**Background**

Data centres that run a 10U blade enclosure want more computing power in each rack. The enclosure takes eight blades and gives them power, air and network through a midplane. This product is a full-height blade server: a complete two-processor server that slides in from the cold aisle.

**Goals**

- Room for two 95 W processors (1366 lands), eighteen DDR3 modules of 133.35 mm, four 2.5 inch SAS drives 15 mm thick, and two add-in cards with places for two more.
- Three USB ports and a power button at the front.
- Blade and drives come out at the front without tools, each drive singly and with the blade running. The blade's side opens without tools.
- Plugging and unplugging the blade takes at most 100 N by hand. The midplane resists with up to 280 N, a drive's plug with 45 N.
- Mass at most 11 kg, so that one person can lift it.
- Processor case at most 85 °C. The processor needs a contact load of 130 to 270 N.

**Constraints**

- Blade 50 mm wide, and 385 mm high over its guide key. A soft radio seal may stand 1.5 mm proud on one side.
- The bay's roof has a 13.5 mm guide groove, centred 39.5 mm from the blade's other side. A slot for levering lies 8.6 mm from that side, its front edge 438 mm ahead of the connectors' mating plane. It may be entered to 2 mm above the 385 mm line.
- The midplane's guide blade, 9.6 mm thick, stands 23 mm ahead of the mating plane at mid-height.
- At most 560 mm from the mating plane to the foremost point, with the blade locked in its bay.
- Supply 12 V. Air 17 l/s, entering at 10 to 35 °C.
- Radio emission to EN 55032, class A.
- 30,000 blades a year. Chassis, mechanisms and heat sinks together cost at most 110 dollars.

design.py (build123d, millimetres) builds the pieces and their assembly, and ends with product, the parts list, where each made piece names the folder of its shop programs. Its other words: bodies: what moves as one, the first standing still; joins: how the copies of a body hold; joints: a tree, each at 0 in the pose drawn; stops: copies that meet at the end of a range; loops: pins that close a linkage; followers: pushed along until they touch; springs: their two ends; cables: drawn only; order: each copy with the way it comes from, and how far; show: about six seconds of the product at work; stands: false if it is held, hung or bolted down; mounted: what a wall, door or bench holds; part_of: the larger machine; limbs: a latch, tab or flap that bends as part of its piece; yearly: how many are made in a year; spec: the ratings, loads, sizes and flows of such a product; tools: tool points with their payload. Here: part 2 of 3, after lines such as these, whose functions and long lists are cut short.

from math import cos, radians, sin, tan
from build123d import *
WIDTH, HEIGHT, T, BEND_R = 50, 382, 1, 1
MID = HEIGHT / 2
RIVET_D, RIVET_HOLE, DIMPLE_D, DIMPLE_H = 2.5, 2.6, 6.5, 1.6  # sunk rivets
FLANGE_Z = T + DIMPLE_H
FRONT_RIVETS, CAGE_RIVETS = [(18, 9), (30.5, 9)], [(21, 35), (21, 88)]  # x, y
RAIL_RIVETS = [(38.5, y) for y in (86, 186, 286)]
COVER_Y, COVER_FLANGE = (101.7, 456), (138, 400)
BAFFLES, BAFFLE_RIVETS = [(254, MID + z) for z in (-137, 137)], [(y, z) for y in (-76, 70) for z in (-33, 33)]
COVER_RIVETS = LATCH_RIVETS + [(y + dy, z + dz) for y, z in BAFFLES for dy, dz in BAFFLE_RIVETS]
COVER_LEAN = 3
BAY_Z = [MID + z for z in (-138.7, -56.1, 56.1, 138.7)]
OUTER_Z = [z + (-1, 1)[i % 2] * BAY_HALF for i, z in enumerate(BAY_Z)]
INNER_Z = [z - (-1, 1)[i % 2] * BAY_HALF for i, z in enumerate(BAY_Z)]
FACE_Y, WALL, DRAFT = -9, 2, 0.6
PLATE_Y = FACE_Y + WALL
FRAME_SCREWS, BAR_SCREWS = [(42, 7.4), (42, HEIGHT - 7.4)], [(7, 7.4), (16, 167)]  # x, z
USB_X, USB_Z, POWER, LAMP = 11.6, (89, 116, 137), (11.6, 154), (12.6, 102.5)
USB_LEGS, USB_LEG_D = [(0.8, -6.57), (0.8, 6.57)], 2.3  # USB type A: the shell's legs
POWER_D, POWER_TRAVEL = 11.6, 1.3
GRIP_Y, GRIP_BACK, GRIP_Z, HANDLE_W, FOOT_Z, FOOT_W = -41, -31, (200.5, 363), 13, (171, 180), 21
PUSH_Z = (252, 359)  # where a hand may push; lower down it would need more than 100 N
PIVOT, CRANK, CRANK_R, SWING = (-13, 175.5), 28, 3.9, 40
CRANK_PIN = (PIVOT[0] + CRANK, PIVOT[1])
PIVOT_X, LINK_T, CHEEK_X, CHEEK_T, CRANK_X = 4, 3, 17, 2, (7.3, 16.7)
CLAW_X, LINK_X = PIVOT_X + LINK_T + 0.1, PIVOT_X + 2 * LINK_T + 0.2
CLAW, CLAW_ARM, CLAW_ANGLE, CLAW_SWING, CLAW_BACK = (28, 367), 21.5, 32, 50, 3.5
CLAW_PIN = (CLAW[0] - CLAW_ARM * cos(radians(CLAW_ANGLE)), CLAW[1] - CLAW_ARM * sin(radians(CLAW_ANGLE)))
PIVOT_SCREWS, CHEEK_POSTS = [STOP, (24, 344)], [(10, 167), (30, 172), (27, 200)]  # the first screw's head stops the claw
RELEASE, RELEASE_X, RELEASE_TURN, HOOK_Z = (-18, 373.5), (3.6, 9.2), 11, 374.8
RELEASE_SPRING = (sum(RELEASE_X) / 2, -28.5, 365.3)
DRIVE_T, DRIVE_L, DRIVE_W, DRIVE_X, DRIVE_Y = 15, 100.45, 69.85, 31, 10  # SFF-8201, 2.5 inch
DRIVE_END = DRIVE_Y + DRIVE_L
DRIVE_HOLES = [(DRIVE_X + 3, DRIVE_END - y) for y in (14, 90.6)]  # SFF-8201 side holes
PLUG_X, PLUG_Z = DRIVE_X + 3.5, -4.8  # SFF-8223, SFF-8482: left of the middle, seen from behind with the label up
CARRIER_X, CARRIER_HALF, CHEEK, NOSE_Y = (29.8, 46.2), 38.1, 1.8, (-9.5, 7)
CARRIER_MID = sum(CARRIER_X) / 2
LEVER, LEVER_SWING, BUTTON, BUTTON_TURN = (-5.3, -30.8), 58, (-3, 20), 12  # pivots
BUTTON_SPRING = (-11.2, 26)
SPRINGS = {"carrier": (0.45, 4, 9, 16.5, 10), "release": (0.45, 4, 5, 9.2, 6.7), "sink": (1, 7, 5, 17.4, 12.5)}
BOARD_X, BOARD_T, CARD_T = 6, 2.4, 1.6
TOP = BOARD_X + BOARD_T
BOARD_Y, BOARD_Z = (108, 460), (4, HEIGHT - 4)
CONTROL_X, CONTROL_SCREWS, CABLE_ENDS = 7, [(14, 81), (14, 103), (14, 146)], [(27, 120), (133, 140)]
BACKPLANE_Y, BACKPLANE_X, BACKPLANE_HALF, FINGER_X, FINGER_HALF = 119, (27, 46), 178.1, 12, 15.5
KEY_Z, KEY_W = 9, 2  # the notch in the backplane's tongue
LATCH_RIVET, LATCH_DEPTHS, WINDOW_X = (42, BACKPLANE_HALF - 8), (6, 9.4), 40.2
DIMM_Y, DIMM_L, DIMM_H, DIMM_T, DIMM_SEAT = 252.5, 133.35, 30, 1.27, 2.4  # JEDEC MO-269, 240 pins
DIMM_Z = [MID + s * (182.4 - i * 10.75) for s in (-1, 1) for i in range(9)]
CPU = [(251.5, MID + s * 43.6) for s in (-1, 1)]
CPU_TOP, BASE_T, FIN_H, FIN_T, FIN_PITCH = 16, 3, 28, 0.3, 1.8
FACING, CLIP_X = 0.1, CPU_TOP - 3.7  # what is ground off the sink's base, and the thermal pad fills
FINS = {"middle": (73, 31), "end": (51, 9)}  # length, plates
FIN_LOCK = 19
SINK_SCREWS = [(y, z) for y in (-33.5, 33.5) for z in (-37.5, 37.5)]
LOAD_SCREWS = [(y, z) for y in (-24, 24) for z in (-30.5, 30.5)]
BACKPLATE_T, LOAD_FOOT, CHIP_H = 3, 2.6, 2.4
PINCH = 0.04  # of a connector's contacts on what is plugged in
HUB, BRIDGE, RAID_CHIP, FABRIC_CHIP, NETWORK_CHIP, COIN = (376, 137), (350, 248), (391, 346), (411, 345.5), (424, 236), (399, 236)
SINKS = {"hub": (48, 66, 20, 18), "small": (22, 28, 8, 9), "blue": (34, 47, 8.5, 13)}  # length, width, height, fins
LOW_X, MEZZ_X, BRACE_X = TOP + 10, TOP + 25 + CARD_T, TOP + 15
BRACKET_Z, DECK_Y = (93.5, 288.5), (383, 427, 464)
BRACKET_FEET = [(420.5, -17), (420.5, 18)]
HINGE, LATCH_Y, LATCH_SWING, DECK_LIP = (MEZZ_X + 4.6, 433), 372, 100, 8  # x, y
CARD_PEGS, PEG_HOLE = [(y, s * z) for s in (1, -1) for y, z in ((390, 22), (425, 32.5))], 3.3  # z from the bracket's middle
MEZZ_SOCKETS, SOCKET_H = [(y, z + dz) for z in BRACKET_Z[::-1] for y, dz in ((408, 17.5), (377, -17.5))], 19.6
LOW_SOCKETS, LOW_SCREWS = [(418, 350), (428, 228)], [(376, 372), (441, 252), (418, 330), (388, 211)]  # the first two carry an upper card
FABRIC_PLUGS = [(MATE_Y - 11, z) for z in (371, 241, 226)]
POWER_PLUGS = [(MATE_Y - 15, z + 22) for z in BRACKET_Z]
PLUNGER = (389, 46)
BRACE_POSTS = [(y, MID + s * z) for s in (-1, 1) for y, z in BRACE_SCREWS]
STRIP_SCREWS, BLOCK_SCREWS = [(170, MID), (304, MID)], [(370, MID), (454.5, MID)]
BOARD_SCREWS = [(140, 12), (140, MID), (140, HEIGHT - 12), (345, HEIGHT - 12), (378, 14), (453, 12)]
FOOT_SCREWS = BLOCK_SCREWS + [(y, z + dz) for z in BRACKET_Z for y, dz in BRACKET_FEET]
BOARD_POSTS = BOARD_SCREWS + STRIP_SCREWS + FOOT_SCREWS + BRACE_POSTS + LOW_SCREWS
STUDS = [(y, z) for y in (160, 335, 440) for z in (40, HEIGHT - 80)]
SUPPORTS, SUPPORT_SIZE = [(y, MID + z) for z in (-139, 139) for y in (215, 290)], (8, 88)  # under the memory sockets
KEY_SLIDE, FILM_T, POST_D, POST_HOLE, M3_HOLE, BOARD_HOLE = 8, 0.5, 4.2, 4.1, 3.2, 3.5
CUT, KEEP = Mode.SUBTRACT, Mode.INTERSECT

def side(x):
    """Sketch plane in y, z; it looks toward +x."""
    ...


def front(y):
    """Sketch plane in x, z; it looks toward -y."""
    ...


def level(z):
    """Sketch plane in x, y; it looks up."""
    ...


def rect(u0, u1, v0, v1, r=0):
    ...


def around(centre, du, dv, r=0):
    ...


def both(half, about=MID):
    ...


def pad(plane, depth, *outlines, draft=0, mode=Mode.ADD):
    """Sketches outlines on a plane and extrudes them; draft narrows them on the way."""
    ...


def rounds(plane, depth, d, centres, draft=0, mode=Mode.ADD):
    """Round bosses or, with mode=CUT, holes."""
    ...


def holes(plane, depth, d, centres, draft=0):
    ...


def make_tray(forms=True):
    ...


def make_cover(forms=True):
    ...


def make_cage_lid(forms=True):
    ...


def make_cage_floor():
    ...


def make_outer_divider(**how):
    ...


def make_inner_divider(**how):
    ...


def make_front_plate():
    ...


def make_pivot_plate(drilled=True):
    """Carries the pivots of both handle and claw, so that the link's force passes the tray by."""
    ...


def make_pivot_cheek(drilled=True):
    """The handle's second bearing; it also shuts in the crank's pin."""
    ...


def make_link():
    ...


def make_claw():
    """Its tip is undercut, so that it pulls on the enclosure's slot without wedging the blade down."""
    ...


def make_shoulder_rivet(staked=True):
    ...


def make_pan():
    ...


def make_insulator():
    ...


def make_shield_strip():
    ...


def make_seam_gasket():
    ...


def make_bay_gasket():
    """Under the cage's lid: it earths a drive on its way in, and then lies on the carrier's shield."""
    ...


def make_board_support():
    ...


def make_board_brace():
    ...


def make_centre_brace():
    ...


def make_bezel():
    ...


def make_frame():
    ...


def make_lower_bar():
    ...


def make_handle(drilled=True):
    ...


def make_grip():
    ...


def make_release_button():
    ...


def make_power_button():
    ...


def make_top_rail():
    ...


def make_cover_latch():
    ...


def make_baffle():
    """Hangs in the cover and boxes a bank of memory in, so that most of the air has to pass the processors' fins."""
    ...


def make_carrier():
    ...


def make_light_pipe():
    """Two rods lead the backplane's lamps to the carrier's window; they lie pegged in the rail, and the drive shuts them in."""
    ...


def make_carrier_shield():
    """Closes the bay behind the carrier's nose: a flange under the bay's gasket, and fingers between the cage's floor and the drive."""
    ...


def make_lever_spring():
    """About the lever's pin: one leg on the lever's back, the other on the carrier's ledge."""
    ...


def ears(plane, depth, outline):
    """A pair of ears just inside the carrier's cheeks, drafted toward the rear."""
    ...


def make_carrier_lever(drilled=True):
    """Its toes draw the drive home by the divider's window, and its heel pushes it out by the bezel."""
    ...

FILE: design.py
def make_carrier_button():
    back, z = BUTTON_SPRING
    with BuildPart() as button:
        pad(side(31.95), 12.1, [(back, 20.6), (back - 0.6, 20.6), (-13, 21.8), (-13, 30.2), (back, 30.2)])
        holes(front(-13), -0.5, 7, [(CARRIER_MID, z)], draft=30)
        rounds(front(-12.5), 0.5, 4, [(CARRIER_MID, z)], draft=30)
        add(ears(front(back), -12, [(back, 20.6), (-8.6, 19.8), (-7.6, 16.8), (-1.9, 17.5), (-0.4, 19), (-0.4, 21.4), (-2, 22.8), (back, 27)]))
        rounds(front(back), -1.5, 2.8, [(CARRIER_MID, z)], draft=5)
        holes(side(30), 16, 2.2, [BUTTON])
    return button.part


# Mouldings inside

def make_backplane_latch():
    """A hairpin spring whose barb snaps into the tray's wall, with a hook for a fingertip; y from the backplane's middle, z from the blade's."""
    root, wall, seat, (x, z) = BACKPLANE_HALF + 0.2, MID - T - 0.1, CARD_T / 2, LATCH_RIVET
    hook = [(41, wall), (45, root + 4.2, 1), (47, root + 4.2), (47.4, root + 5.2), (48.4, root + 5.2), (48.4, root + 2.4, 0.6), (43.8, root + 2.4, 1),
            (39.8, wall - WALL, 1)]
    outline = [(x, root), (29, root, 4), (29, wall, 4), (35.4, wall), (39.4, wall + 1), (WINDOW_X, wall + 1), (WINDOW_X, wall), *hook,
               (29 + WALL, wall - WALL, 2), (29 + WALL, root + WALL, 2), (x, root + WALL)]
    with BuildPart() as latch:
        for depth in (LATCH_DEPTHS[0], -LATCH_DEPTHS[1]):
            pad(front(seat), depth, outline, draft=DRAFT)
        pad(front(seat), -2.4, [(36.5, root + 1), (36.5, z - 1), (x - 3.5, z - 4), (x + 4, z - 4), (x + 4, root - 0.2), (x - 0.5, root - 0.2), (x - 0.5, root + 1)])
        holes(front(seat), -2.4, RIVET_HOLE, [LATCH_RIVET])
    return latch.part


def make_card_bracket():
    (y0, y1, y2), under = DECK_Y, MEZZ_X - WALL
    with BuildPart() as bracket:
        pad(side(MEZZ_X), -WALL, [(y0, -35, 1), (y1 + 9, -35, 1), (y1 + 9, -25), (y1 + 22, -25, 1), (y1 + 22, -14, 1), (y1 + 9, -14), (y1 + 9, -8),
                                  (y2, -8, 1), (y2, 43, 1), (y1, 43, 1), (y1, 36), (y0, 36, 1)])
        pad(side(MEZZ_X), -WALL, rect(y0 + 14, y1 - 2, -26, -7), rect(y0 + 14, y1 - 2, 5.5, 29.5), mode=CUT)
        pad(side(under), -DECK_LIP, rect(y0, y0 + 1.8, -6, 6), rect(y0, y0 + 4.5, -0.8, 0.8), draft=0.5)
        rounds(side(MEZZ_X), 3, 3, CARD_PEGS, draft=2)
        pad(side(under), TOP - under, rect(y0 + 4, y2 - 6, -1, 1), draft=0.5)
        for y, z in BRACKET_FEET:  # legs, whose screws are reached through the windows
            with BuildPart():
                pad(level(z - 7), 14, [(under, y1 - 2), (under, y1), (TOP, y1 - 0.3), (TOP, y - 4.6), (TOP + WALL, y - 4.6), (TOP + WALL, y1 - 2.3)])
                pad(side(under), TOP - under, rect(y0, y2, z - 7, z + 7), draft=DRAFT, mode=KEEP)
            with BuildPart():  # gussets, which take the cards' mating force
                pad(level(z - 7), 14, [(under, y1 - 1.9), (TOP + 1, y1 - 1.9), (TOP + 1, y - 4.4)])
                pad(side(TOP), under - TOP, *[around((y, z + s * 5.6), 20, 1.6) for s in (-1, 1)], draft=0.5, mode=KEEP)
        holes(side(TOP), WALL, 3.4, BRACKET_FEET)
        # The rib between the two cards, with the latch's hinge lug
        pad(level(-1.2), 2.4, [(MEZZ_X, y0 + 6), (MEZZ_X + CARD_T, y0 + 6), (MEZZ_X + CARD_T, HINGE[1] - 3.5), (HINGE[0] + 2.6, HINGE[1] - 2.6, 2.2),
                               (HINGE[0] + 2.6, HINGE[1] + 2.6, 2.2), (MEZZ_X, HINGE[1] + 3)])
        holes(level(-2), 4, 2.2, [HINGE])
    return bracket.part


def make_card_latch():
    y0, y1, low, edge, hook = LATCH_Y, HINGE[1] + 4.2, MEZZ_X + CARD_T + 0.1, DECK_Y[0] - 0.2, MEZZ_X - WALL - DECK_LIP - 0.1
    high = low + 5.7
    with BuildPart() as latch:
        pad(level(-5), 10, [(low, y0 + 3), (low + 3, y0), (high + 1.5, y0 + 0.1, 0.8), (high + 1.5, y0 + 6), (high, y0 + 8.5), (high, y1), (low, y1, 2.7)])
        pad(side(low), 8, rect(y0 - 1, y1 + 1, -5, 5), draft=DRAFT, mode=KEEP)
        pad(side(low), 3.8, rect(y0 + 3.6, HINGE[1] - 5, -3.2, 3.2), draft=DRAFT, mode=CUT)
        pad(side(high + 1.2), -7.2, rect(y0 + 20, y1 + 0.4, -1.5, 1.5), rect(edge - 0.1, edge + 3, -2.6, 2.6), draft=DRAFT, mode=CUT)
        with BuildPart():  # spring hook under the deck's lip, sloped to let go when the latch is lifted
            pad(level(-3), 6, [(high - 1, edge - 2), (high - 1, edge - 0.1), (hook, edge), (hook - 0.6, edge + 1), (hook - 0.9, edge + 1),
                               (hook - 2.7, edge - 0.4), (hook - 2.7, edge - 1.1)])
            pad(side(high - 1), -20, rect(y0, y1, -2.5, 2.5), draft=0.5, mode=KEEP)
        pad(side(high), 0.6, *[rect(y, y + 1, -4, 4) for y in (y0 + 15, y0 + 17.5)], draft=10)  # thumb ribs
        holes(level(-5), 10, 1.98, [HINGE])
    return latch.part


def make_guide_block():
    """Carries the cards' inner edges; its fork finds the midplane's guide blade."""
    with BuildPart() as block:
        pad(side(TOP), 47 - TOP, both([(390, MID - 7.3), (443, MID - 7.3), (450, MID - 9.2), (450, MID - 7.3), (444, MID - 5), (438, MID - 5)]), draft=DRAFT)
        pad(side(TOP), 45 - TOP, rect(392, 435.8, MID - 5.3, MID + 5.3), draft=DRAFT, mode=CUT)
        pad(side(47), -0.8, rect(412, 416, MID - 8, MID + 8), mode=CUT)
        pad(side(TOP), MEZZ_X - TOP, *[rect(y, y + 2.2, MID + s * 6.5, MID + s * 13) for s in (-1, 1) for y in (406, 432)], draft=DRAFT)
        pad(side(TOP), WALL, rect(364, 391, MID - 10, MID + 10, 1), rect(437, 459, MID - 8, MID + 8, 1))
        holes(side(TOP), WALL, 3.4, BLOCK_SCREWS)
    return block.part


# Heat sinks

def make_sink_base(faced=FACING):
    with BuildPart() as base:
        pad(side(faced), BASE_T - faced, around((0, 0), 78, 84.4, 2))
        holes(side(0), BASE_T, 4.3, SINK_SCREWS)
    return base.part


def fin_flanges(length):
    """Spans of the top flange; the gaps are the plates' locks."""
    return [(-length / 2, -FIN_LOCK - 0.4), (-FIN_LOCK + 0.4, FIN_LOCK - 0.4), (FIN_LOCK + 0.4, length / 2)]


def make_fins(kind):
    length, count = FINS[kind]
    stack = (count - 1) * FIN_PITCH + FIN_T
    with BuildPart() as fins:
        with Locations(*[(0, 0, i * FIN_PITCH) for i in range(count)]):
            Box(FIN_H, length, FIN_T, align=(Align.MIN, Align.CENTER, Align.MIN))
        pad(level(0), stack, rect(0, FIN_T, -length / 2, length / 2), *[rect(FIN_H - FIN_T, FIN_H, *span) for span in fin_flanges(length)])
    return fins.part


def make_middle_fins():
    return make_fins("middle")


def make_end_fins():
    return make_fins("end")


def sink_section(kind):
    _, width, height, count = SINKS[kind]
    root, tip, base = 1.3, 0.9, 2
    pitch = (width - root) / (count - 1)
    teeth = [[(base, z - root / 2), (height, z - tip / 2), (height, z + tip / 2), (base, z + root / 2)]
             for z in ((i - (count - 1) / 2) * pitch for i in range(count))]
    return [(0, -width / 2), *sum(teeth, []), (0, width / 2)]


def make_extruded_sink(kind):
    with BuildPart() as sink:
        pad(front(SINKS[kind][0] / 2), SINKS[kind][0], sink_section(kind))
    return sink.part


def make_hub_sink():
    return make_extruded_sink("hub")


def make_small_sink():
    return make_extruded_sink("small")


def make_card_sink():
    return make_extruded_sink("blue")


def make_backplate(tapped=True):
    with BuildPart() as plate:
        pad(side(0), -BACKPLATE_T, around((0, 0), 76, 84, 4))
        pad(side(0), -BACKPLATE_T, around((0, 0), 30, 30, 3), mode=CUT)
        if tapped:
            holes(side(0), -BACKPLATE_T, 3, SINK_SCREWS + LOAD_SCREWS)
    return plate.part


def make_spring(kind):
    wire, outer, _, _, fitted = SPRINGS[kind]
    with BuildPart() as spring:
        rounds(level(0), fitted, outer, [(0, 0)])
        holes(level(0), fitted, outer - 2 * wire, [(0, 0)])
    return spring.part


# Bare boards: outline, thickness, and holes by diameter. They carry supply and management circuits, without the fast lanes

def card_pegs(way):
    return [(y, BRACKET_Z[1] + z) for y, z in CARD_PEGS if z * way > 0]


def near_cpus(spots):
    return [(y + dy, z + dz) for y, z in CPU for dy, dz in spots]


UPPER, NOTCH_Y = BRACKET_Z[1], 411  # behind NOTCH_Y the cards' edges stand back, to lift past the open latch

BOARDS = {
    "system": (rect(*BOARD_Y, *BOARD_Z, 2), BOARD_T,
               {BOARD_HOLE: BOARD_POSTS, M3_HOLE: near_cpus(LOAD_SCREWS), 4.3: near_cpus(SINK_SCREWS), 6: [PLUNGER]}),
    "control": ([(-5.4, 76, 1), (34, 76, 1), (34, 162, 1), (-4.2, 162, 1), (-4.2, 146.5), (-5.4, 145)], CARD_T, {M3_HOLE: CONTROL_SCREWS}),
    "backplane": (both([(FINGER_X, -FINGER_HALF), (BACKPLANE_X[0], -FINGER_HALF, 1), (BACKPLANE_X[0], -BACKPLANE_HALF),
                        (BACKPLANE_X[1], -BACKPLANE_HALF), (BACKPLANE_X[1], -13), (39, -13, 1)], 0)
                  + [(FINGER_X + u, KEY_Z + v * KEY_W / 2, r) for u, v, r in ((0, 1, 0), (7.5, 1, 0.9), (7.5, -1, 0.9), (0, -1, 0))],
                  CARD_T, {RIVET_HOLE: [(LATCH_RIVET[0], s * LATCH_RIVET[1]) for s in (-1, 1)]}),
    "fabric": ([(369, UPPER + 2.6, 1), (NOTCH_Y, UPPER + 2.6, 1), (NOTCH_Y + 3, UPPER + 5.6, 1), (445, UPPER + 5.6, 1), (445, 362, 1), (456, 362, 1),
                (456, 378, 1), (369, 378, 1)], CARD_T, {M3_HOLE: LOW_SCREWS[:1], PEG_HOLE: card_pegs(1)}),
    "network": ([(402, MID + 10.5, 1), (460, MID + 10.5, 1), (460, 266, 1), (454, 266, 1), (454, UPPER - 5.6, 1), (NOTCH_Y + 3, UPPER - 5.6, 1),
                 (NOTCH_Y, UPPER - 2.6, 1), (370, UPPER - 2.6, 1), (370, 258, 1), (402, 258, 1)],
                CARD_T, {M3_HOLE: LOW_SCREWS[1:2], PEG_HOLE: card_pegs(-1)}),
    "storage": (rect(369, 425, 325, 377, 1), CARD_T, {M3_HOLE: LOW_SCREWS[::2]}),
    "management": ([(381, 204.5, 1), (447, 204.5, 1), (447, 257, 1), (436.5, 257, 1), (436.5, 253, 1), (411, 253, 1), (411, 222, 3), (381, 222, 1)],
                   CARD_T, {M3_HOLE: LOW_SCREWS[1::2]}),
}


def make_board(kind):
    outline, thickness, drilled = BOARDS[kind]
    with BuildPart() as board:
        pad(level(0), thickness, outline)
        for d, centres in drilled.items():
            holes(level(0), thickness, d, centres)
        if kind == "control":
            holes(level(0), thickness, USB_LEG_D, [(y, z + dz) for z in USB_Z for y, dz in USB_LEGS])
    return board.part


# Bought parts, by their outer sizes

def make_turned(*steps, bore=0):
    """A round part from (diameter, from z, to z)."""
    with BuildPart() as part:
        for d, z0, z1 in steps:
            rounds(level(z0), z1 - z0, d, [(0, 0)])
        if bore:
            holes(level(-50), 100, bore, [(0, 0)])
    return part.part

def make_screw(d, length, head_d, head_h, shoulder=(0, 0)):
    """Cross-recessed; a shoulder is (diameter, length)."""
    with BuildPart() as screw:
        rounds(level(0), head_h, head_d, [(0, 0)])
        fillet(screw.edges().sort_by(Axis.Z)[-1], head_h * 0.45)
        rounds(level(0), -length, d, [(0, 0)])
        if shoulder[0]:
            rounds(level(0), -shoulder[1], shoulder[0], [(0, 0)])
        pad(level(head_h), -head_h / 2, around((0, 0), head_d * 0.55, 0.7), around((0, 0), 0.7, head_d * 0.55), mode=CUT)
    return screw.part


def make_sink_screw():
    """A shoulder screw with the groove for a DIN 6799 clip."""
    clip = CLIP_X - (CPU_TOP + BASE_T + SPRINGS["sink"][4])
    with BuildPart() as screw:
        add(make_screw(3, 28.5, 8, 3.5, (4, 25.5)))
        add(make_turned((5, clip, clip + 0.65), bore=3.2), mode=CUT)
    return screw.part


def make_clip():
    with BuildPart() as clip:  # DIN 6799, 3.2
        add(make_turned((7, 0, 0.6), bore=3.2))
        pad(level(0), 0.6, rect(0, 4, -1.35, 1.35), mode=CUT)
    return clip.part


def make_socket_screw():
    with BuildPart() as screw:
        add(make_turned((3, -6, 0), (5.5, 0, 3)))
        with BuildSketch(level(3)):
            RegularPolygon(1.25, 6, major_radius=False)
        extrude(amount=-1.3, mode=CUT)
    return screw.part


def make_drive_screw():
    with BuildPart() as screw:
        rounds(level(0), -1.86, 6.72, [(0, 0)], draft=45)
        rounds(level(0), -6, 3, [(0, 0)])
    return screw.part


def make_rivet(grip):
    with BuildPart() as rivet:
        rounds(level(0), -grip, RIVET_D, [(0, 0)])
        for z, way in ((0, 1), (-grip, -1)):
            rounds(level(z), way * 1.5, 4.4, [(0, 0)], draft=40)
    return rivet.part


def make_spacer(length):
    with BuildPart() as spacer:
        with BuildSketch():
            RegularPolygon(2.5, 6, major_radius=False)
        extrude(amount=length)
        rounds(level(0), -6, 3, [(0, 0)])
        holes(level(length), -7, 3, [(0, 0)])
    return spacer.part


def make_block(height, length, width, *pockets):
    """A chip or connector on x = 0, with pockets (depth, length, width) in its top."""
    with BuildPart() as block:
        pad(side(0), height, around((0, 0), length, width))
        for depth, *size in pockets:
            pad(side(height), -depth, around((0, 0), *size), mode=CUT)
    return block.part


def make_card_plug(height, length, width, depth):
    """Hangs under a card on x = 0; its tongue enters the socket by depth."""
    with BuildPart() as plug:
        pad(side(0), -height, around((0, 0), length, width))
        pad(side(-height), -depth, around((0, 0), length - 4 + PINCH, width - 4))
    return plug.part


def make_midplane_plug(height, length, width):
    with BuildPart() as plug:
        pad(side(0), height, around((0, 0), length, width))
        pad(front(length / 2), 8, *[rect(height * 0.2, height * 0.8, z * 3 - 0.8, z * 3 + 0.8) for z in range(1 - width // 6, width // 6)], mode=CUT)
    return plug.part


def make_drive():
    with BuildPart() as drive:
        pad(side(DRIVE_X), DRIVE_T, rect(DRIVE_Y, DRIVE_END, -DRIVE_W / 2, DRIVE_W / 2, 1.5))
        pad(front(DRIVE_END), 5, around((PLUG_X, PLUG_Z), 5.4, 43), mode=CUT)
        pad(front(DRIVE_END - 0.6), 4.4, around((PLUG_X, PLUG_Z), 1.2, 34))
        for way in (-1, 1):
            holes(level(way * DRIVE_W / 2), -way * 4, 3, DRIVE_HOLES)
            holes(side(DRIVE_X), 2.5, 3, [(y, way * 61.72 / 2) for _, y in DRIVE_HOLES])
    return drive.part


def make_drive_socket():
    with BuildPart() as socket:
        pad(front(BACKPLANE_Y), BACKPLANE_Y - DRIVE_END, around((PLUG_X, PLUG_Z), 7, 46))
        pad(front(DRIVE_END), 4.6, around((PLUG_X, PLUG_Z), 5.1, 42.7))
        chamfer(socket.faces().sort_by(Axis.Y)[0].edges(), 0.9)
        pad(front(DRIVE_END - 4.6), -4.6, around((PLUG_X, PLUG_Z), 1.5, 34.4), mode=CUT)
        pad(front(DRIVE_END - 4.6), -0.7, around((PLUG_X, PLUG_Z), 2.9, 35.8), draft=45, mode=CUT)
    return socket.part


def make_backplane_socket():
    depth = TOP + 11 - FINGER_X
    with BuildPart() as socket:
        add(make_block(11, 7.6, 37, (depth, CARD_T - PINCH, 2 * FINGER_HALF + 0.3)))
        pad(side(11), -depth, around((0, KEY_Z), CARD_T, KEY_W - 0.2))
    return socket.part


def make_usb_port():
    with BuildPart() as port:  # USB type A: plug 12 x 4.5
        pad(front(FACE_Y), -14, rect(CONTROL_X + CARD_T, USB_X + 2.9, -6.6, 6.6, 0.4))
        pad(front(FACE_Y), -9, around((USB_X, 0), 5.1, 12.5), mode=CUT)
        pad(front(FACE_Y + 0.6), -8.4, around((USB_X + 1, 0), 1.8, 11.1))
    return port.part


def make_power_switch():
    with BuildPart() as switch:
        pad(front(-2.5), -4, rect(CONTROL_X + CARD_T, POWER[0] + 3.5, POWER[1] - 3.7, POWER[1] + 3.7))
        holes(front(-2.5), -1, 3.6, [POWER])
    return switch.part


def make_memory_module():
    notch = DIMM_L / 2 - 1.5
    with BuildPart() as module:
        pad(level(-DIMM_T / 2), DIMM_T, rect(0, DIMM_H, -DIMM_L / 2, DIMM_L / 2))
        pad(level(-1), 2, rect(0, 4, 11.2, 12.8), *[rect(15.8, 18.8, s * notch, s * DIMM_L) for s in (-1, 1)], mode=CUT)
        pad(level(-2), 4, *[around((17.5, (i - 4) * 13.8), 23, 11.5) for i in range(9)])
    return module.part


def make_memory_socket():
    with BuildPart() as socket:
        pad(side(0), 6, around((0, 0), 146, 6.4))
        pad(side(6), 8, *[around((s * 65, 0), 7, 6.4) for s in (-1, 1)])
        pad(side(DIMM_SEAT), 12, around((0, 0), DIMM_L + 0.2, DIMM_T - PINCH), mode=CUT)
        pad(side(DIMM_SEAT), 3.4, around((12, 0), 1.4, DIMM_T))
    return socket.part


def make_ejector():
    end = DIMM_L / 2
    with BuildPart() as ejector:
        pad(level(-2.7), 5.4, [(6, end + 1.9), (16, end + 1.9), (18.4, end - 0.6), (19.4, end - 0.6), (21, end + 0.6), (23, end + 1.5), (23, end + 8),
                               (19, end + 7), (6, end + 6)])
        pad(front(end + 9), 5, rect(8, 14, -1.2, 1.2), rect(17, 19.5, -1.5, 1.5), mode=CUT)
    return ejector.part


def make_processor():
    with BuildPart() as processor:  # LGA1366
        pad(side(TOP + 3), 2, around((0, 0), 42.5, 45))
        pad(side(TOP + 5), CPU_TOP - TOP - 5, around((0, 0), 32, 35, 2))
    return processor.part


def make_load_frame():
    with BuildPart() as frame:
        pad(side(TOP), LOAD_FOOT, around((0, 0), 58, 69, 3))
        pad(side(TOP), 6.2, around((0, 0), 56, 54, 2))
        pad(side(TOP), 5, around((0, 0), 48.4, 50.4), mode=CUT)
        pad(side(TOP), 7, around((0, 0), 33, 36, 2), mode=CUT)
        holes(side(TOP), LOAD_FOOT, M3_HOLE, LOAD_SCREWS)
        rounds(level(-26), 58, 2, [(TOP + 4.5, -28.6)])  # the lever, parked
    return frame.part


def copies(name, count, first=1):
    return [f"{name}-{i}" for i in range(first, first + count)]


def upright(x, y, z):
    """Stands a round part's axis along +x."""
    return Location((x, y, z), (0, 90, 0))


def rearward(x, y, z):
    """Lays a round part's axis along +y."""
    return Location((x, y, z), (-90, 0, 0))


if __name__ == "__main__":
    OVER = Rot(180, 0, 0)
    BAYS = [Pos(0, 0, z) for z in BAY_Z]
    CPUS = [Pos(0, y, z) for y, z in CPU]
    SLOTS = [Pos(TOP, DIMM_Y, z) for z in DIMM_Z]
    FIRST, OTHERS = SLOTS[::3], [slot for i, slot in enumerate(SLOTS) if i % 3]
    ENDS = [Pos(0, BACKPLANE_Y + CARD_T / 2, MID) * turn for turn in (OVER, Pos())]
    FIN_X, STACK = CPU_TOP + BASE_T, {kind: (n - 1) * FIN_PITCH + FIN_T for kind, (_, n) in FINS.items()}
    ASIDE = Pos(-(HEIGHT - 3.4) * sin(radians(COVER_LEAN)), 0, 0) * Rot(0, COVER_LEAN, 0) * Pos(-WIDTH, 0, -0.32)

    pin, pan_screw, foot_screw = make_turned((2, 0, 16)), make_screw(3, 6, 5.6, 2.4), make_screw(3, 8, 5.6, 2.4)
    post, chip, ejector = {n: make_turned((POST_D, 0, n), bore=3) for n in (4, 5, 7)}, make_block(CHIP_H, 21, 21), make_ejector()
    outer_divider, inner_divider, wall_rivet, rail_rivet, latch_rivet, cover_rivet = make_outer_divider(), make_inner_divider(), *map(make_rivet,
            (2, 2.4, 4, 3))
    carrier, lever, button, carrier_spring = make_carrier(), make_carrier_lever(), make_carrier_button(), make_spring("carrier")
    light_pipe, shield, lever_spring, bay_gasket = make_light_pipe(), make_carrier_shield(), make_lever_spring(), make_bay_gasket()
    drive, drive_screw, drive_socket, backplane_latch = make_drive(), make_drive_screw(), make_drive_socket(), make_backplane_latch()
    frame_screw, shoulder_rivet, sink_screw = make_screw(2.2, 8, 4.2, 1.8), make_shoulder_rivet(), make_sink_screw()
    module, socket, usb_port, stud = make_memory_module(), make_memory_socket(), make_usb_port(), make_turned((POST_D, 0, T), (5, T, 2.2), (8, 2.2, 3.2))
    cpu_socket, processor, load_frame, backplate = make_block(4, 48, 50, (1, 42.7, 45.2)), make_processor(), make_load_frame(), make_backplate()
    sink_base, middle_fins, end_fins, sink_spring, small_sink = make_sink_base(), make_middle_fins(), make_end_fins(), make_spring("sink"), make_small_sink()
    bracket, card_latch, hinge_pin, brace, baffle = make_card_bracket(), make_card_latch(), make_turned((2, 0, 10)), make_board_brace(), make_baffle()
    long_spacer, short_spacer, socket_screw, clip, support = make_spacer(15), make_spacer(10), make_socket_screw(), make_clip(), make_board_support()
    mezz_socket, mezz_plug = make_block(SOCKET_H, 10, 22, (5, 6, 18)), make_card_plug(MEZZ_X - TOP - SOCKET_H, 10, 22, 4.5)
    low_socket, low_plug = make_block(6, 8, 26, (4, 4, 22)), make_card_plug(4, 8, 26, 3.5)
    fabric_plug, power_plug = make_midplane_plug(10, 22, 12), make_midplane_plug(15, 30, 30)

    assembly = Compound(children=[
        Pos() * make_tray(),  # Tray-1
        *[upright(0, *p) * stud for p in STUDS],  # Keyhole stud
        *[upright(0, *p) * post[4] for p in PIVOT_SCREWS + CHEEK_POSTS],  # Pivot standoff
        *[upright(0, *p) * post[7] for p in CONTROL_SCREWS],  # Control standoff
        Pos() * make_top_rail(),  # Top rail-1
        *[Pos(x, y, HEIGHT + 1.4) * rail_rivet for x, y in RAIL_RIVETS],  # Rail rivet
        *[Pos(x, y, z) * wall_rivet for x, y in FRONT_RIVETS + CAGE_RIVETS for z in (FLANGE_Z + T, HEIGHT - DIMPLE_H)],  # Wall rivet
        Pos() * make_cage_floor(),  # Cage floor-1
        Pos() * make_cage_lid(),  # Cage lid-1
        *[Pos(0, 0, z) * outer_divider for z in OUTER_Z],  # Outer divider
        *[Pos(0, 0, z) * inner_divider for z in INNER_Z],  # Inner divider
        Pos() * make_shield_strip(),  # Shield strip-1
        Pos() * make_seam_gasket(),  # Seam gasket-1
        *[bay * bay_gasket for bay in BAYS],  # Bay gasket
        Pos() * make_front_plate(),  # Front plate-1
        Pos() * make_bezel(),  # Bezel-1
        Pos() * make_frame(),  # Frame-1
        Pos() * make_lower_bar(),  # Lower bar-1
        *[rearward(x, PLATE_Y + T, z) * frame_screw for x, z in FRAME_SCREWS + BAR_SCREWS],  # Frame screw
        Pos() * make_pivot_plate(),  # Pivot plate-1
        *[upright(PIVOT_X + LINK_T, *p) * short_spacer for p in CHEEK_POSTS],  # Cheek spacer
        Pos() * make_pivot_cheek(),  # Pivot cheek-1
        *[upright(x, *p) * socket_screw for x, spots in ((PIVOT_X + LINK_T, PIVOT_SCREWS), (CHEEK_X + CHEEK_T, CHEEK_POSTS)) for p in spots],  # Pivot screw
        Pos() * make_handle(),  # Handle-1
        Pos() * make_grip(),  # Grip-1
        Pos(1.2, GRIP_Y - 0.1, sum(PUSH_Z) / 2) * make_block(3.6, 0.2, PUSH_Z[1] - PUSH_Z[0]),  # Push label-1
        upright(0.4, *PIVOT) * make_turned((3, 0, 20)),  # Handle pin-1
        Pos() * make_release_button(),  # Release button-1
        Pos(*RELEASE_SPRING) * make_spring("release"),  # Release spring-1
        upright(0.3, *RELEASE) * make_turned((2, 0, 12)),  # Release pin-1
        Pos() * make_link(),  # Link-1
        Pos() * make_claw(),  # Claw-1
        *[upright(x + LINK_T, *p) * shoulder_rivet for x, p in ((PIVOT_X, CLAW), (CLAW_X, CLAW_PIN))],  # Shoulder rivet
        upright(CLAW_X, *CRANK_PIN) * make_turned((3, 0, 9.8)),  # Crank pin-1
        side(CONTROL_X).location * make_board("control"),  # Control board-1
        *[upright(CONTROL_X + CARD_T, *p) * pan_screw for p in CONTROL_SCREWS],  # Control screw
        *[Pos(0, 0, z) * usb_port for z in USB_Z],  # USB port
        Pos() * make_power_switch(),  # Power switch-1
        rearward(POWER[0], PLATE_Y + 3, POWER[1]) * make_turned((3.5, 0, 2.5)),  # Switch plunger-1
        rearward(POWER[0], PLATE_Y, POWER[1]) * OVER * make_power_button(),  # Power button-1
        *[bay * carrier for bay in BAYS],  # Carrier
        *[bay * lever for bay in BAYS],  # Carrier lever
        *[bay * button for bay in BAYS],  # Carrier button
        *[bay * upright(30, *p) * pin for bay in BAYS for p in (LEVER, BUTTON)],  # Carrier pin
        *[bay * rearward(CARRIER_MID, *BUTTON_SPRING) * carrier_spring for bay in BAYS],  # Carrier spring
        *[bay * Pos(CARRIER_MID, *LEVER) * lever_spring for bay in BAYS],  # Lever spring
        *[bay * shield for bay in BAYS],  # Carrier shield
        *[bay * light_pipe for bay in BAYS],  # Light pipe
        *[bay * drive for bay in BAYS],  # Drive
        *[bay * turn * Pos(x, s * y, CARRIER_HALF - 0.09) * drive_screw for bay in BAYS for turn, s in ((Pos(), 1), (OVER, -1)) for x, y in DRIVE_HOLES],  # Drive screw
        Pos(0, 0, MID) * front(BACKPLANE_Y + CARD_T).location * make_board("backplane"),  # Backplane-1
        *[bay * drive_socket for bay in BAYS],  # Drive socket
        *[end * backplane_latch for end in ENDS],  # Backplane latch
        *[end * rearward(LATCH_RIVET[0], CARD_T / 2 + 2.4, LATCH_RIVET[1]) * latch_rivet for end in ENDS],  # Latch rivet
        Pos() * make_pan(),  # Pan-1
        *[upright(T, *p) * post[5] for p in BOARD_POSTS],  # Board standoff
        Pos() * make_insulator(),  # Insulator-1
        *[Pos(0, *p) * support for p in SUPPORTS],  # Board support
        side(BOARD_X).location * make_board("system"),  # System board-1
        *[upright(TOP, *p) * pan_screw for p in BOARD_SCREWS],  # Board screw
        Pos(TOP, BACKPLANE_Y + CARD_T / 2, MID) * make_backplane_socket(),  # Backplane socket-1

        upright(TOP, *PLUNGER) * make_turned((6, -BOARD_T, 0), (8, 0, 10), bore=4.1),  # Retention barrel-1
        upright(TOP, *PLUNGER) * make_turned((4, 0.1 - TOP, 10), (7, 10, 17), (11, 17, 20.6)),  # Retention pin-1
        *[slot * socket for slot in SLOTS],  # Memory socket
        *[slot * turn * ejector for slot in FIRST for turn in (Pos(), OVER)],  # White ejector
        *[slot * turn * ejector for slot in OTHERS for turn in (Pos(), OVER)],  # Black ejector
        *[slot * Pos(DIMM_SEAT, 0, 0) * module for slot in SLOTS],  # Memory module
        *[cpu * Pos(TOP, 0, 0) * cpu_socket for cpu in CPUS],  # Processor socket
        *[cpu * processor for cpu in CPUS],  # Processor
        *[cpu * load_frame for cpu in CPUS],  # Load frame
        *[upright(TOP + LOAD_FOOT, *p) * foot_screw for p in near_cpus(LOAD_SCREWS)],  # Load screw
        *[cpu * Pos(BOARD_X, 0, 0) * backplate for cpu in CPUS],  # Backplate
        *[cpu * Pos(CPU_TOP, 0, 0) * make_block(FACING, 30, 33) for cpu in CPUS],  # Thermal pad
        *[cpu * Pos(CPU_TOP, 0, 0) * sink_base for cpu in CPUS],  # Sink base
        *[cpu * Pos(FIN_X, 0, -STACK["middle"] / 2) * middle_fins for cpu in CPUS],  # Middle fins
        *[cpu * turn * Pos(FIN_X, 0, STACK["middle"] / 2) * end_fins for cpu in CPUS for turn in (Pos(), OVER)],  # End fins
        *[upright(FIN_X, *p) * sink_spring for p in near_cpus(SINK_SCREWS)],  # Sink spring
        *[upright(FIN_X + SPRINGS["sink"][4], *p) * sink_screw for p in near_cpus(SINK_SCREWS)],  # Sink screw
        *[upright(CLIP_X, *p) * clip for p in near_cpus(SINK_SCREWS)],  # Sink clip
        Pos(TOP, *HUB) * make_block(CHIP_H, 35, 35),  # Hub chip-1
        Pos(TOP + CHIP_H, *HUB) * make_hub_sink(),  # Hub sink-1
        Pos(TOP, *BRIDGE) * chip,  # Bridge chip-1
        *[Pos(x + CHIP_H, *p) * small_sink for x, p in ((TOP, BRIDGE), (LOW_X + CARD_T, RAID_CHIP))],  # Small sink
        Pos() * make_centre_brace(),  # Centre brace-1
        *[Pos(BRACE_X + T / 2, 0, MID) * turn * brace for turn in (Rot(0, 180, 0), Pos())],  # Board brace
        *[upright(x, *p) * long_spacer for x, spots in ((TOP, BRACE_POSTS), (LOW_X + CARD_T, LOW_SCREWS[:2])) for p in spots],  # Long spacer
        *[upright(TOP, *p) * short_spacer for p in LOW_SCREWS],  # Short spacer
        *[upright(x, *p) * pan_screw for x, spots in ((BRACE_X + T, BRACE_POSTS), (LOW_X + CARD_T, LOW_SCREWS[2:]), (MEZZ_X + CARD_T, LOW_SCREWS[:2])) for p in spots],  # Spacer screw
        Pos() * make_guide_block(),  # Guide block-1
        *[Pos(0, 0, z) * bracket for z in BRACKET_Z],  # Card bracket
        *[Pos(0, 0, z) * card_latch for z in BRACKET_Z],  # Card latch
        *[Pos(*HINGE, z - 5) * hinge_pin for z in BRACKET_Z],  # Latch pin

        *[upright(TOP + t, *p) * foot_screw for t, spots in ((WALL, FOOT_SCREWS), (T, STRIP_SCREWS)) for p in spots],  # Foot screw
        *[Pos(TOP, *p) * power_plug for p in POWER_PLUGS],  # Midplane connector
        *[Pos(TOP, *p) * mezz_socket for p in MEZZ_SOCKETS],  # Mezzanine socket
        *[Pos(TOP, *p) * low_socket for p in LOW_SOCKETS],  # Low socket
        side(LOW_X).location * make_board("storage"),  # Storage card-1
        Pos(LOW_X + CARD_T, *RAID_CHIP) * chip,  # Storage chip-1
        side(LOW_X).location * make_board("management"),  # Management card-1
        *[Pos(LOW_X, *p) * low_plug for p in LOW_SOCKETS],  # Low plug
        side(MEZZ_X).location * make_board("fabric"),  # Fabric card-1
        Pos(MEZZ_X + CARD_T, *FABRIC_CHIP) * chip,  # Fabric chip-1
        Pos(MEZZ_X + CARD_T + CHIP_H, *FABRIC_CHIP) * make_card_sink(),  # Card sink-1
        side(MEZZ_X).location * make_board("network"),  # Network card-1
        *[Pos(MEZZ_X, *p) * mezz_plug for p in MEZZ_SOCKETS[:2]],  # Mezzanine plug
        *[Pos(MEZZ_X - 10, *p) * fabric_plug for p in FABRIC_PLUGS],  # Fabric connector
        ASIDE * make_cover(),  # Cover-1
        ASIDE * make_cover_latch(),  # Cover latch-1
        *[ASIDE * Pos(0, *p) * baffle for p in BAFFLES],  # Baffle
        *[ASIDE * upright(WIDTH - DIMPLE_H, *p) * cover_rivet for p in COVER_RIVETS],  # Cover rivet
    ])


def made(name, material, finish, **more):
    return {name: {"folder": name.lower().replace(" ", "_"), "material": material, "finish": finish, **more}}


def bought(name, what, finish="zinc steel", material=None, grams=None, threads=(), **more):
    """Threads are (male, from z, to z) of M3 on the part's axis."""
    listed = [{"male": male, "d": 3, "pitch": 0.5, "from": [0, 0, a], "to": [0, 0, b]} for male, a, b in threads]
    return {name: {"bought": what, "finish": finish, **{k: v for k, v in {"material": material, "grams": grams, "threads": listed}.items() if v}, **more}}


def join(how, these, those):
    """Pairs two lists of copies; those may be fewer, each for an equal share of these."""
    these, those = ([c] if isinstance(c, str) else c for c in (these, those))
    return [[copy, those[i * len(those) // len(these)], how] for i, copy in enumerate(these)]


def put(these, way=(1, 0, 0), travel=55, **more):
    return {"put": [these] if isinstance(these, str) else these, "from": list(way), "travel": travel, **more}


def group(name, *steps):
    return {"group": name, "steps": list(steps)}


def hinge(name, on, moves, at, turn, axis=(1, 0, 0), **more):
    return {"name": name, "type": "hinge", "on": on, "moves": moves, "at": list(at), "axis": list(axis), "range": [0, turn], **more}


SHEET, ZINC, PLASTIC, RESIN = "galvanised steel DX51D", "zinc steel", "PC-ABS V0", "PBT-GF30 V0"
BLACK, GREY, BLUE, CREAM = "#1c1c1e plastic", "#86848c", "#7f9fe8 plastic", "#d8d2b4 plastic"
LEFT, AHEAD, BEHIND, ABOVE, BELOW = (-1, 0, 0), (0, -1, 0), (0, 1, 0), (0, 0, 1), (0, 0, -1)
BAY_NUMBERS = range(1, 5)
TRAY_POSTS = copies("Pivot standoff", 5) + copies("Control standoff", 3)
DIVIDERS = copies("Outer divider", 4) + copies("Inner divider", 4)
MODULES, SOCKETS = copies("Memory module", 18), copies("Memory socket", 18)
EJECTORS = [f"White ejector-{i // 3 * 2 + k}" if i % 3 == 0 else f"Black ejector-{(i - i // 3 - 1) * 2 + k}" for i in range(18) for k in (1, 2)]
ON_BOARD = ["Backplane socket-1", "Hub chip-1", "Bridge chip-1", *copies("Processor socket", 2), *copies("Mezzanine socket", 4),
            *copies("Low socket", 2), *copies("Midplane connector", 2)]
MEMORY_SOCKET, PLUNGER_NAME = "240-pin DDR3 socket with two ejectors", "sprung index plunger 4 x 4, knurled shank"
SWITCH_NAME = "tactile switch, side push, 1.3 travel, 12 V 50 mA"
THREAD = lambda start, end: [{"male": False, "d": 3, "pitch": 0.5, "from": list(start), "to": list(end)}]

pieces = {}
for entry in [
    *[made(n, SHEET, ZINC) for n in ("Tray", "Cover", "Cage lid", "Cage floor", "Front plate", "Pan", "Board brace", "Centre brace")],
    *[made(n, SHEET, ZINC, set=True) for n in ("Outer divider", "Inner divider")],
    *[made(n, "structural steel S355", ZINC) for n in ("Pivot plate", "Pivot cheek", "Link")],
    made("Claw", "steel C45", ZINC),
    made("Shoulder rivet", "cold-heading steel C10C", ZINC, set=True),
    made("Backplate", "mild steel S235", "black paint", threads=sum((THREAD((0, *p), (-BACKPLATE_T, *p)) for p in SINK_SCREWS + LOAD_SCREWS), [])),
    made("Handle", "zinc", f"{GREY} paint"),
    made("Release button", "zinc", "#6f6d78 paint"),
    made("Carrier lever", "zinc", "nickel"),
    *[made(n, PLASTIC, f"{GREY} plastic") for n in ("Frame", "Lower bar")],
    *[made(n, PLASTIC, BLACK) for n in ("Bezel", "Grip", "Power button", "Carrier", "Carrier button", "Card bracket", "Guide block", "Baffle")],
    *[made(n, PLASTIC, BLUE) for n in ("Backplane latch", "Card latch")],
    made("Cover latch", PLASTIC, "#b4b6b8 plastic"),
    made("Top rail", "acetal (POM)", BLACK),
    made("Light pipe", "PC", "clear"),
    made("Insulator", "PC V0", BLACK),
    *[made(n, "foam", "#b5b0ac plastic") for n in ("Shield strip", "Seam gasket", "Bay gasket")],  # conductive foam with an adhesive back
    made("Board support", "rubber EPDM", "black rubber"),
    made("Carrier shield", "stainless spring steel 301", "stainless steel", flexible=True),
    made("Lever spring", "spring steel", "steel", flexible=True),
    made("Sink base", "copper", "nickel"),
    *[made(n, "aluminium 1050-H14", "nickel") for n in ("Middle fins", "End fins")],
    *[made(n, "aluminium 6063-T6", "aluminium") for n in ("Hub sink", "Small sink")],
    made("Card sink", "aluminium 6063-T6", "#2b6cb0 anodised aluminium"),
    *[made(n, "spring steel", "steel") for n in ("Carrier spring", "Release spring", "Sink spring")],
    *[made(n, "FR4", "#24502f plastic") for n in ("System board", "Control board", "Backplane", "Storage card", "Management card", "Fabric card",
                                                  "Network card")],
    *[bought(f"{n} standoff", f"STANDOFF M3x{length}") for n, length in (("Pivot", 4), ("Board", 5), ("Control", 7))],
    *[bought(f"{n} rivet", f"RIVET 2.5x{grip}") for n, grip in (("Wall", 2), ("Rail", 2.4), ("Cover", 3), ("Latch", 4))],
    *[bought(f"{n} screw", f"ISO7045 M3x{length}") for n, length in (("Control", 6), ("Board", 6), ("Load", 8), ("Spacer", 6), ("Foot", 8))],
    *[bought(f"{n} pin", f"knurled pin {size}") for n, size in (("Handle", "3 x 20"), ("Release", "2 x 12"), ("Carrier", "2 x 16"), ("Latch", "2 x 10"))],
    bought("Crank pin", "needle roller 3 x 9.8, hardened and ground", "steel"),
    bought("Pivot screw", "ISO4762 M3x6"),  # with a locking patch, as the drive screws
    bought("Frame screw", "TAPPING 2.2x8"),
    bought("Drive screw", "ISO10642 M3x6"),
    bought("Sink screw", "heat sink shoulder screw M3, shoulder 4 x 25.5 with a groove", threads=[(True, -25.5, -28.5)]),
    bought("Sink clip", "DIN6799 3.2"),
    bought("Thermal pad", "phase-change thermal pad 30 x 33 x 0.1, 5 W/mK", "#8a8a8a plastic", "silicone"),
    bought("Push label", "label 107 x 3.6 x 0.2, printed PUSH, with an adhesive back", BLUE, "PC"),
    *[bought(f"{n} spacer", f"hexagon spacer M3 x {length}, male-female", threads=[(True, 0, -6), (False, length, length - 7)])
      for n, length in (("Long", 15), ("Short", 10), ("Cheek", 10))],
    bought("Keyhole stud", "self-clinching keyhole stud 5 x 1.2"),
    bought("Retention barrel", PLUNGER_NAME, "steel"),
    bought("Retention pin", PLUNGER_NAME, BLUE),
    bought("Power switch", SWITCH_NAME, BLACK, "PA6"),
    bought("Switch plunger", SWITCH_NAME, BLACK, "PA6"),
    bought("USB port", "USB type A receptacle", "nickel", grams=2),
    {"Drive": {"bought": "2.5 inch SAS drive, 15 mm, 8 W", "finish": "aluminium", "grams": 220,
               "threads": sum((THREAD((x, y, s * DRIVE_W / 2), (x, y, s * (DRIVE_W / 2 - 4))) for x, y in DRIVE_HOLES for s in (-1, 1)), [])}},
    bought("Drive socket", "SAS receptacle SFF-8482", BLACK, RESIN),
    bought("Backplane socket", "keyed card edge connector, 48 contacts at 1.0", BLACK, RESIN),
    bought("Memory socket", MEMORY_SOCKET, BLACK, RESIN),
    bought("White ejector", MEMORY_SOCKET, "white plastic", "PA6"),
    bought("Black ejector", MEMORY_SOCKET, BLACK, "PA6"),
    bought("Memory module", "DDR3 registered memory module 133.35 x 30, 4 W", "#2a2c2a plastic", "FR4", 20),
    bought("Processor socket", "LGA1366 socket", BLACK, RESIN),
    bought("Processor", "LGA1366 processor 95 W", "nickel", "copper", 35),
    bought("Load frame", "LGA1366 loading frame with lever", "stainless steel"),
    *[bought(f"{n} chip", f"{what} chip, BGA, {watts} W", BLACK, RESIN)
      for n, what, watts in (("Hub", "I/O hub", 24), ("Bridge", "I/O controller", 4), ("Storage", "RAID", 5), ("Fabric", "fibre channel", 7))],
    *[bought(f"{n} {half}", f"{size} stacking connector, {half}", CREAM, RESIN) for n, size in (("Mezzanine", "26.6 mm"), ("Low", "10 mm"))
      for half in ("socket", "plug")],
    bought("Midplane connector", "right-angle power and signal connector, 12 V 40 A", BLACK, RESIN),
    bought("Fabric connector", "right-angle signal connector", "#55555a plastic", RESIN),
]:
    pieces.update(entry)

bodies = {
    "chassis": ["Tray-1"],
    "handle": ["Handle-1", "Grip-1", "Push label-1", "Handle pin-1", "Release pin-1", "Release spring-1", "Crank pin-1"],
    "release": ["Release button-1"], "link": ["Link-1"], "claw": ["Claw-1", "Shoulder rivet-2"],
    "power": ["Power button-1", "Switch plunger-1"], "retention pin": ["Retention pin-1"],
    "cover": ["Cover-1", "Cover latch-1", *copies("Baffle", 2), *copies("Cover rivet", 12)],
}
joints = [
    hinge("handle", "chassis", "handle", (PIVOT_X, *PIVOT), SWING, after={"release": RELEASE_TURN}, holds_by=["Release button-1", "Front plate-1"]),
    hinge("release", "handle", "release", (RELEASE_SPRING[0], *RELEASE), RELEASE_TURN),
    {"name": "link", "type": "hinge", "on": "handle", "moves": "link", "at": [LINK_X, *CRANK_PIN], "axis": [1, 0, 0]},
    {"name": "claw", "type": "hinge", "on": "chassis", "moves": "claw", "at": [CLAW_X, *CLAW], "axis": [1, 0, 0]},
    {"name": "power", "type": "slide", "on": "chassis", "moves": "power", "at": [POWER[0], FACE_Y, POWER[1]], "axis": [0, 1, 0], "range": [0, POWER_TRAVEL]},
    {"name": "retention pin", "type": "slide", "on": "chassis", "moves": "retention pin", "at": [TOP, *PLUNGER], "axis": [1, 0, 0], "range": [0, 4]},
    {"name": "cover", "type": "slide", "on": "chassis", "moves": "cover", "at": [0, COVER_Y[0], MID], "axis": list(LEFT), "range": [0, 40], "loose": True},
]
stops = [{"joint": "handle", "at": 0, "between": ["Handle-1", "Bezel-1"]}, {"joint": "handle", "at": SWING, "between": ["Claw-1", "Pivot screw-1"]},
         {"joint": "release", "at": RELEASE_TURN, "between": ["Release button-1", "Handle-1"]}]
springs = [{"copy": "Release spring-1", "from": ["handle", list(RELEASE_SPRING)],
            "to": ["release", [*RELEASE_SPRING[:2], RELEASE_SPRING[2] + SPRINGS["release"][4]]]}]
limbs, followers, carrier_steps = [], [], []
for n, z in zip(BAY_NUMBERS, BAY_Z):
    bay, arm, knob = f"drive {n}", f"lever {n}", f"button {n}"
    pins, screws = copies("Carrier pin", 2, 2 * n - 1), copies("Drive screw", 4, 4 * n - 3)
    coils, pipe, shield = [f"Carrier spring-{n}", f"Lever spring-{n}"], f"Light pipe-{n}", f"Carrier shield-{n}"
    bodies |= {bay: [f"Carrier-{n}", f"Drive-{n}", pipe, shield, *pins, *coils, *screws], arm: [f"Carrier lever-{n}"], knob: [f"Carrier button-{n}"]}
    joints += [
        {"name": bay, "type": "slide", "on": "chassis", "moves": bay, "at": [CARRIER_MID, 0, z], "axis": [0, -1, 0], "range": [0, 125],
         "comes_out": True, "after": {knob: BUTTON_TURN, arm: LEVER_SWING}},
        hinge(arm, bay, arm, (CARRIER_MID, LEVER[0], z + LEVER[1]), LEVER_SWING, after={knob: BUTTON_TURN},
              holds_by=[f"Carrier lever-{n}", f"Carrier button-{n}"]),
        hinge(knob, bay, knob, (CARRIER_MID, BUTTON[0], z + BUTTON[1]), BUTTON_TURN, LEFT)]
    stops += [{"joint": bay, "at": 0, "between": [f"Drive-{n}", f"Drive socket-{n}"]},
              {"joint": arm, "at": LEVER_SWING, "between": [f"Carrier lever-{n}", f"Carrier-{n}"]},
              {"joint": knob, "at": BUTTON_TURN, "between": [f"Carrier button-{n}", f"Carrier-{n}"]}]
    (y, dz), tips = BUTTON_SPRING, [[CARRIER_MID + s * 2, LEVER[0] + s * 7.25, z + LEVER[1] + 4.75] for s in (-1, 1)]
    springs += [{"copy": coils[0], "from": [knob, [CARRIER_MID, y, z + dz]], "to": [bay, [CARRIER_MID, y + SPRINGS["carrier"][4], z + dz]]},
                {"copy": coils[1], "from": [arm, tips[0]], "to": [bay, tips[1]]}]
    followers.append({"joint": bay, "between": [f"Carrier lever-{n}", "Bezel-1"], "pushed": True})
    # The carrier goes in with its lever open, which is shut afterwards
    carrier_steps += [group(bay, put(f"Carrier-{n}"), {"put": [pipe], "path": [[0, 0, -0.95], [0, -135, 0]]}, put(coils, AHEAD), put(f"Carrier button-{n}", AHEAD),
                            put(f"Carrier lever-{n}", AHEAD, aside={f"Carrier button-{n}": [0, 0, 1.5]}), put(pins), put(shield),
                            put(f"Drive-{n}"), put(screws[:2], ABOVE, 10), put(screws[2:], BELOW, 10)), put(f"@{bay}", AHEAD, 140)]
for n, z in enumerate(BRACKET_Z, 1):
    name, edge = f"card latch {n}", DECK_Y[0]
    bodies[name] = [f"Card latch-{n}", f"Latch pin-{n}"]
    limbs.append({"name": f"hook {n}", "of": f"Card latch-{n}", "box": [[MEZZ_X - 14, edge - 2.5, -2.6], [MEZZ_X + 5.4, edge + 1.5, 2.6]],
                  "at": [MEZZ_X + 5.4, edge - 1.1, 0], "axis": [0, 0, 1], "range": [0, 4]})
    joints.append(hinge(name, "chassis", name, (*HINGE, z), LATCH_SWING, ABOVE, after={f"hook {n}": 4}, holds_by=[f"Card latch-{n}", f"Card bracket-{n}"]))
    stops.append({"joint": name, "at": LATCH_SWING, "between": [f"Card latch-{n}", f"Card bracket-{n}"]})

product = {
    "name": "Full-height two-socket blade server",
    "yearly": 30000,
    "pieces": pieces,
    "bodies": bodies,
    "joins": [
        *join("press", copies("Keyhole stud", 6) + TRAY_POSTS, "Tray-1"),
        *join("press", copies("Board standoff", len(BOARD_POSTS)), "Pan-1"),
        *join("press", ["Handle pin-1", "Release pin-1"], "Handle-1"), *join("press", "Retention barrel-1", "System board-1"),
        *join("press", copies("Carrier pin", 8), copies("Carrier", 4)),
        *join("press", copies("Latch pin", 2), copies("Card latch", 2)),
        # Plugged, and held by their contacts; the ejectors, which turn in their sockets, stand shut
        *join("press", ["Backplane-1", *copies("Mezzanine plug", 2), *copies("Low plug", 2)],
              ["Backplane socket-1", *copies("Mezzanine socket", 2), *copies("Low socket", 2)]),
        *join("press", MODULES, SOCKETS), *join("snap", EJECTORS, MODULES),
        *join("stake", DIVIDERS, "Cage lid-1"), *join("stake", DIVIDERS, "Cage floor-1"),
        *join("stake", copies("Shoulder rivet", 2), ["Pivot plate-1", "Claw-1"]),
        *join("snap", copies("Backplane latch", 2), "Tray-1"),
        # Adhesive backs, and thermal adhesive under the small sinks
        *join("glue", ["Shield strip-1", "Insulator-1", "Grip-1", "Hub sink-1", "Card sink-1", *copies("Small sink", 2)],
              ["Cage lid-1", "Pan-1", "Handle-1", "Hub chip-1", "Fabric chip-1", "Bridge chip-1", "Storage chip-1"]),
        *join("glue", copies("Backplate", 2), "System board-1"), *join("glue", copies("Board support", 4), "Pan-1"),
        *join("glue", copies("Bay gasket", 4), "Cage lid-1"), *join("glue", "Seam gasket-1", "Tray-1"),
        *join("glue", copies("Thermal pad", 2), copies("Sink base", 2)), *join("glue", "Push label-1", "Handle-1"),
        *join("solder", ON_BOARD + SOCKETS, "System board-1"),
        *join("solder", copies("USB port", 3) + ["Power switch-1"], "Control board-1"),
        *join("solder", copies("Drive socket", 4), "Backplane-1"),
        *join("solder", ["Storage chip-1", "Low plug-1"], "Storage card-1"), *join("solder", "Low plug-2", "Management card-1"),
        *join("solder", ["Fabric chip-1", "Mezzanine plug-1", "Fabric connector-1"], "Fabric card-1"),
        *join("solder", ["Mezzanine plug-2", *copies("Fabric connector", 2, 2)], "Network card-1"),
        *join("solder", copies("Middle fins", 2), copies("Sink base", 2)), *join("solder", copies("End fins", 4), copies("Sink base", 2)),
    ],
    "joints": joints,
    "stops": stops,
    "springs": springs,
    "limbs": limbs,
    "followers": followers,
    "loops": [{"between": ["link", "claw"], "at": [LINK_X, *CLAW_PIN], "axis": [1, 0, 0]}],
    # Twelve cores, with a plug on each board's header
    "cables": [{"d": 3, "finish": "black rubber", "through": [
        ["chassis", [CONTROL_X + 8, *CABLE_ENDS[0]], [1, 0, 0]], ["chassis", [20, 70, 128], [0, 1, 0]], ["chassis", [TOP + 6.5, *CABLE_ENDS[1]], [-1, 0, 0]]]}],
    "order": [
        put("Tray-1"), put(copies("Keyhole stud", 6)), put(TRAY_POSTS, LEFT, 12),
        put("Top rail-1", ABOVE), put(copies("Rail rivet", 3), ABOVE), put("Seam gasket-1"),

        group("linkage", put("Pivot plate-1"), put("Claw-1"), put("Shoulder rivet-1"), put("Link-1"), put("Shoulder rivet-2")),
        {"put": ["@linkage"], "path": [[0, 0, -9.3], [55, 0, 0]]}, put(copies("Pivot screw", 2) + copies("Cheek spacer", 3)),
        group("controls", put("Control board-1"), put(copies("USB port", 3)), put(["Power switch-1", "Switch plunger-1"])),
        put("@controls"), put(copies("Control screw", 3)),
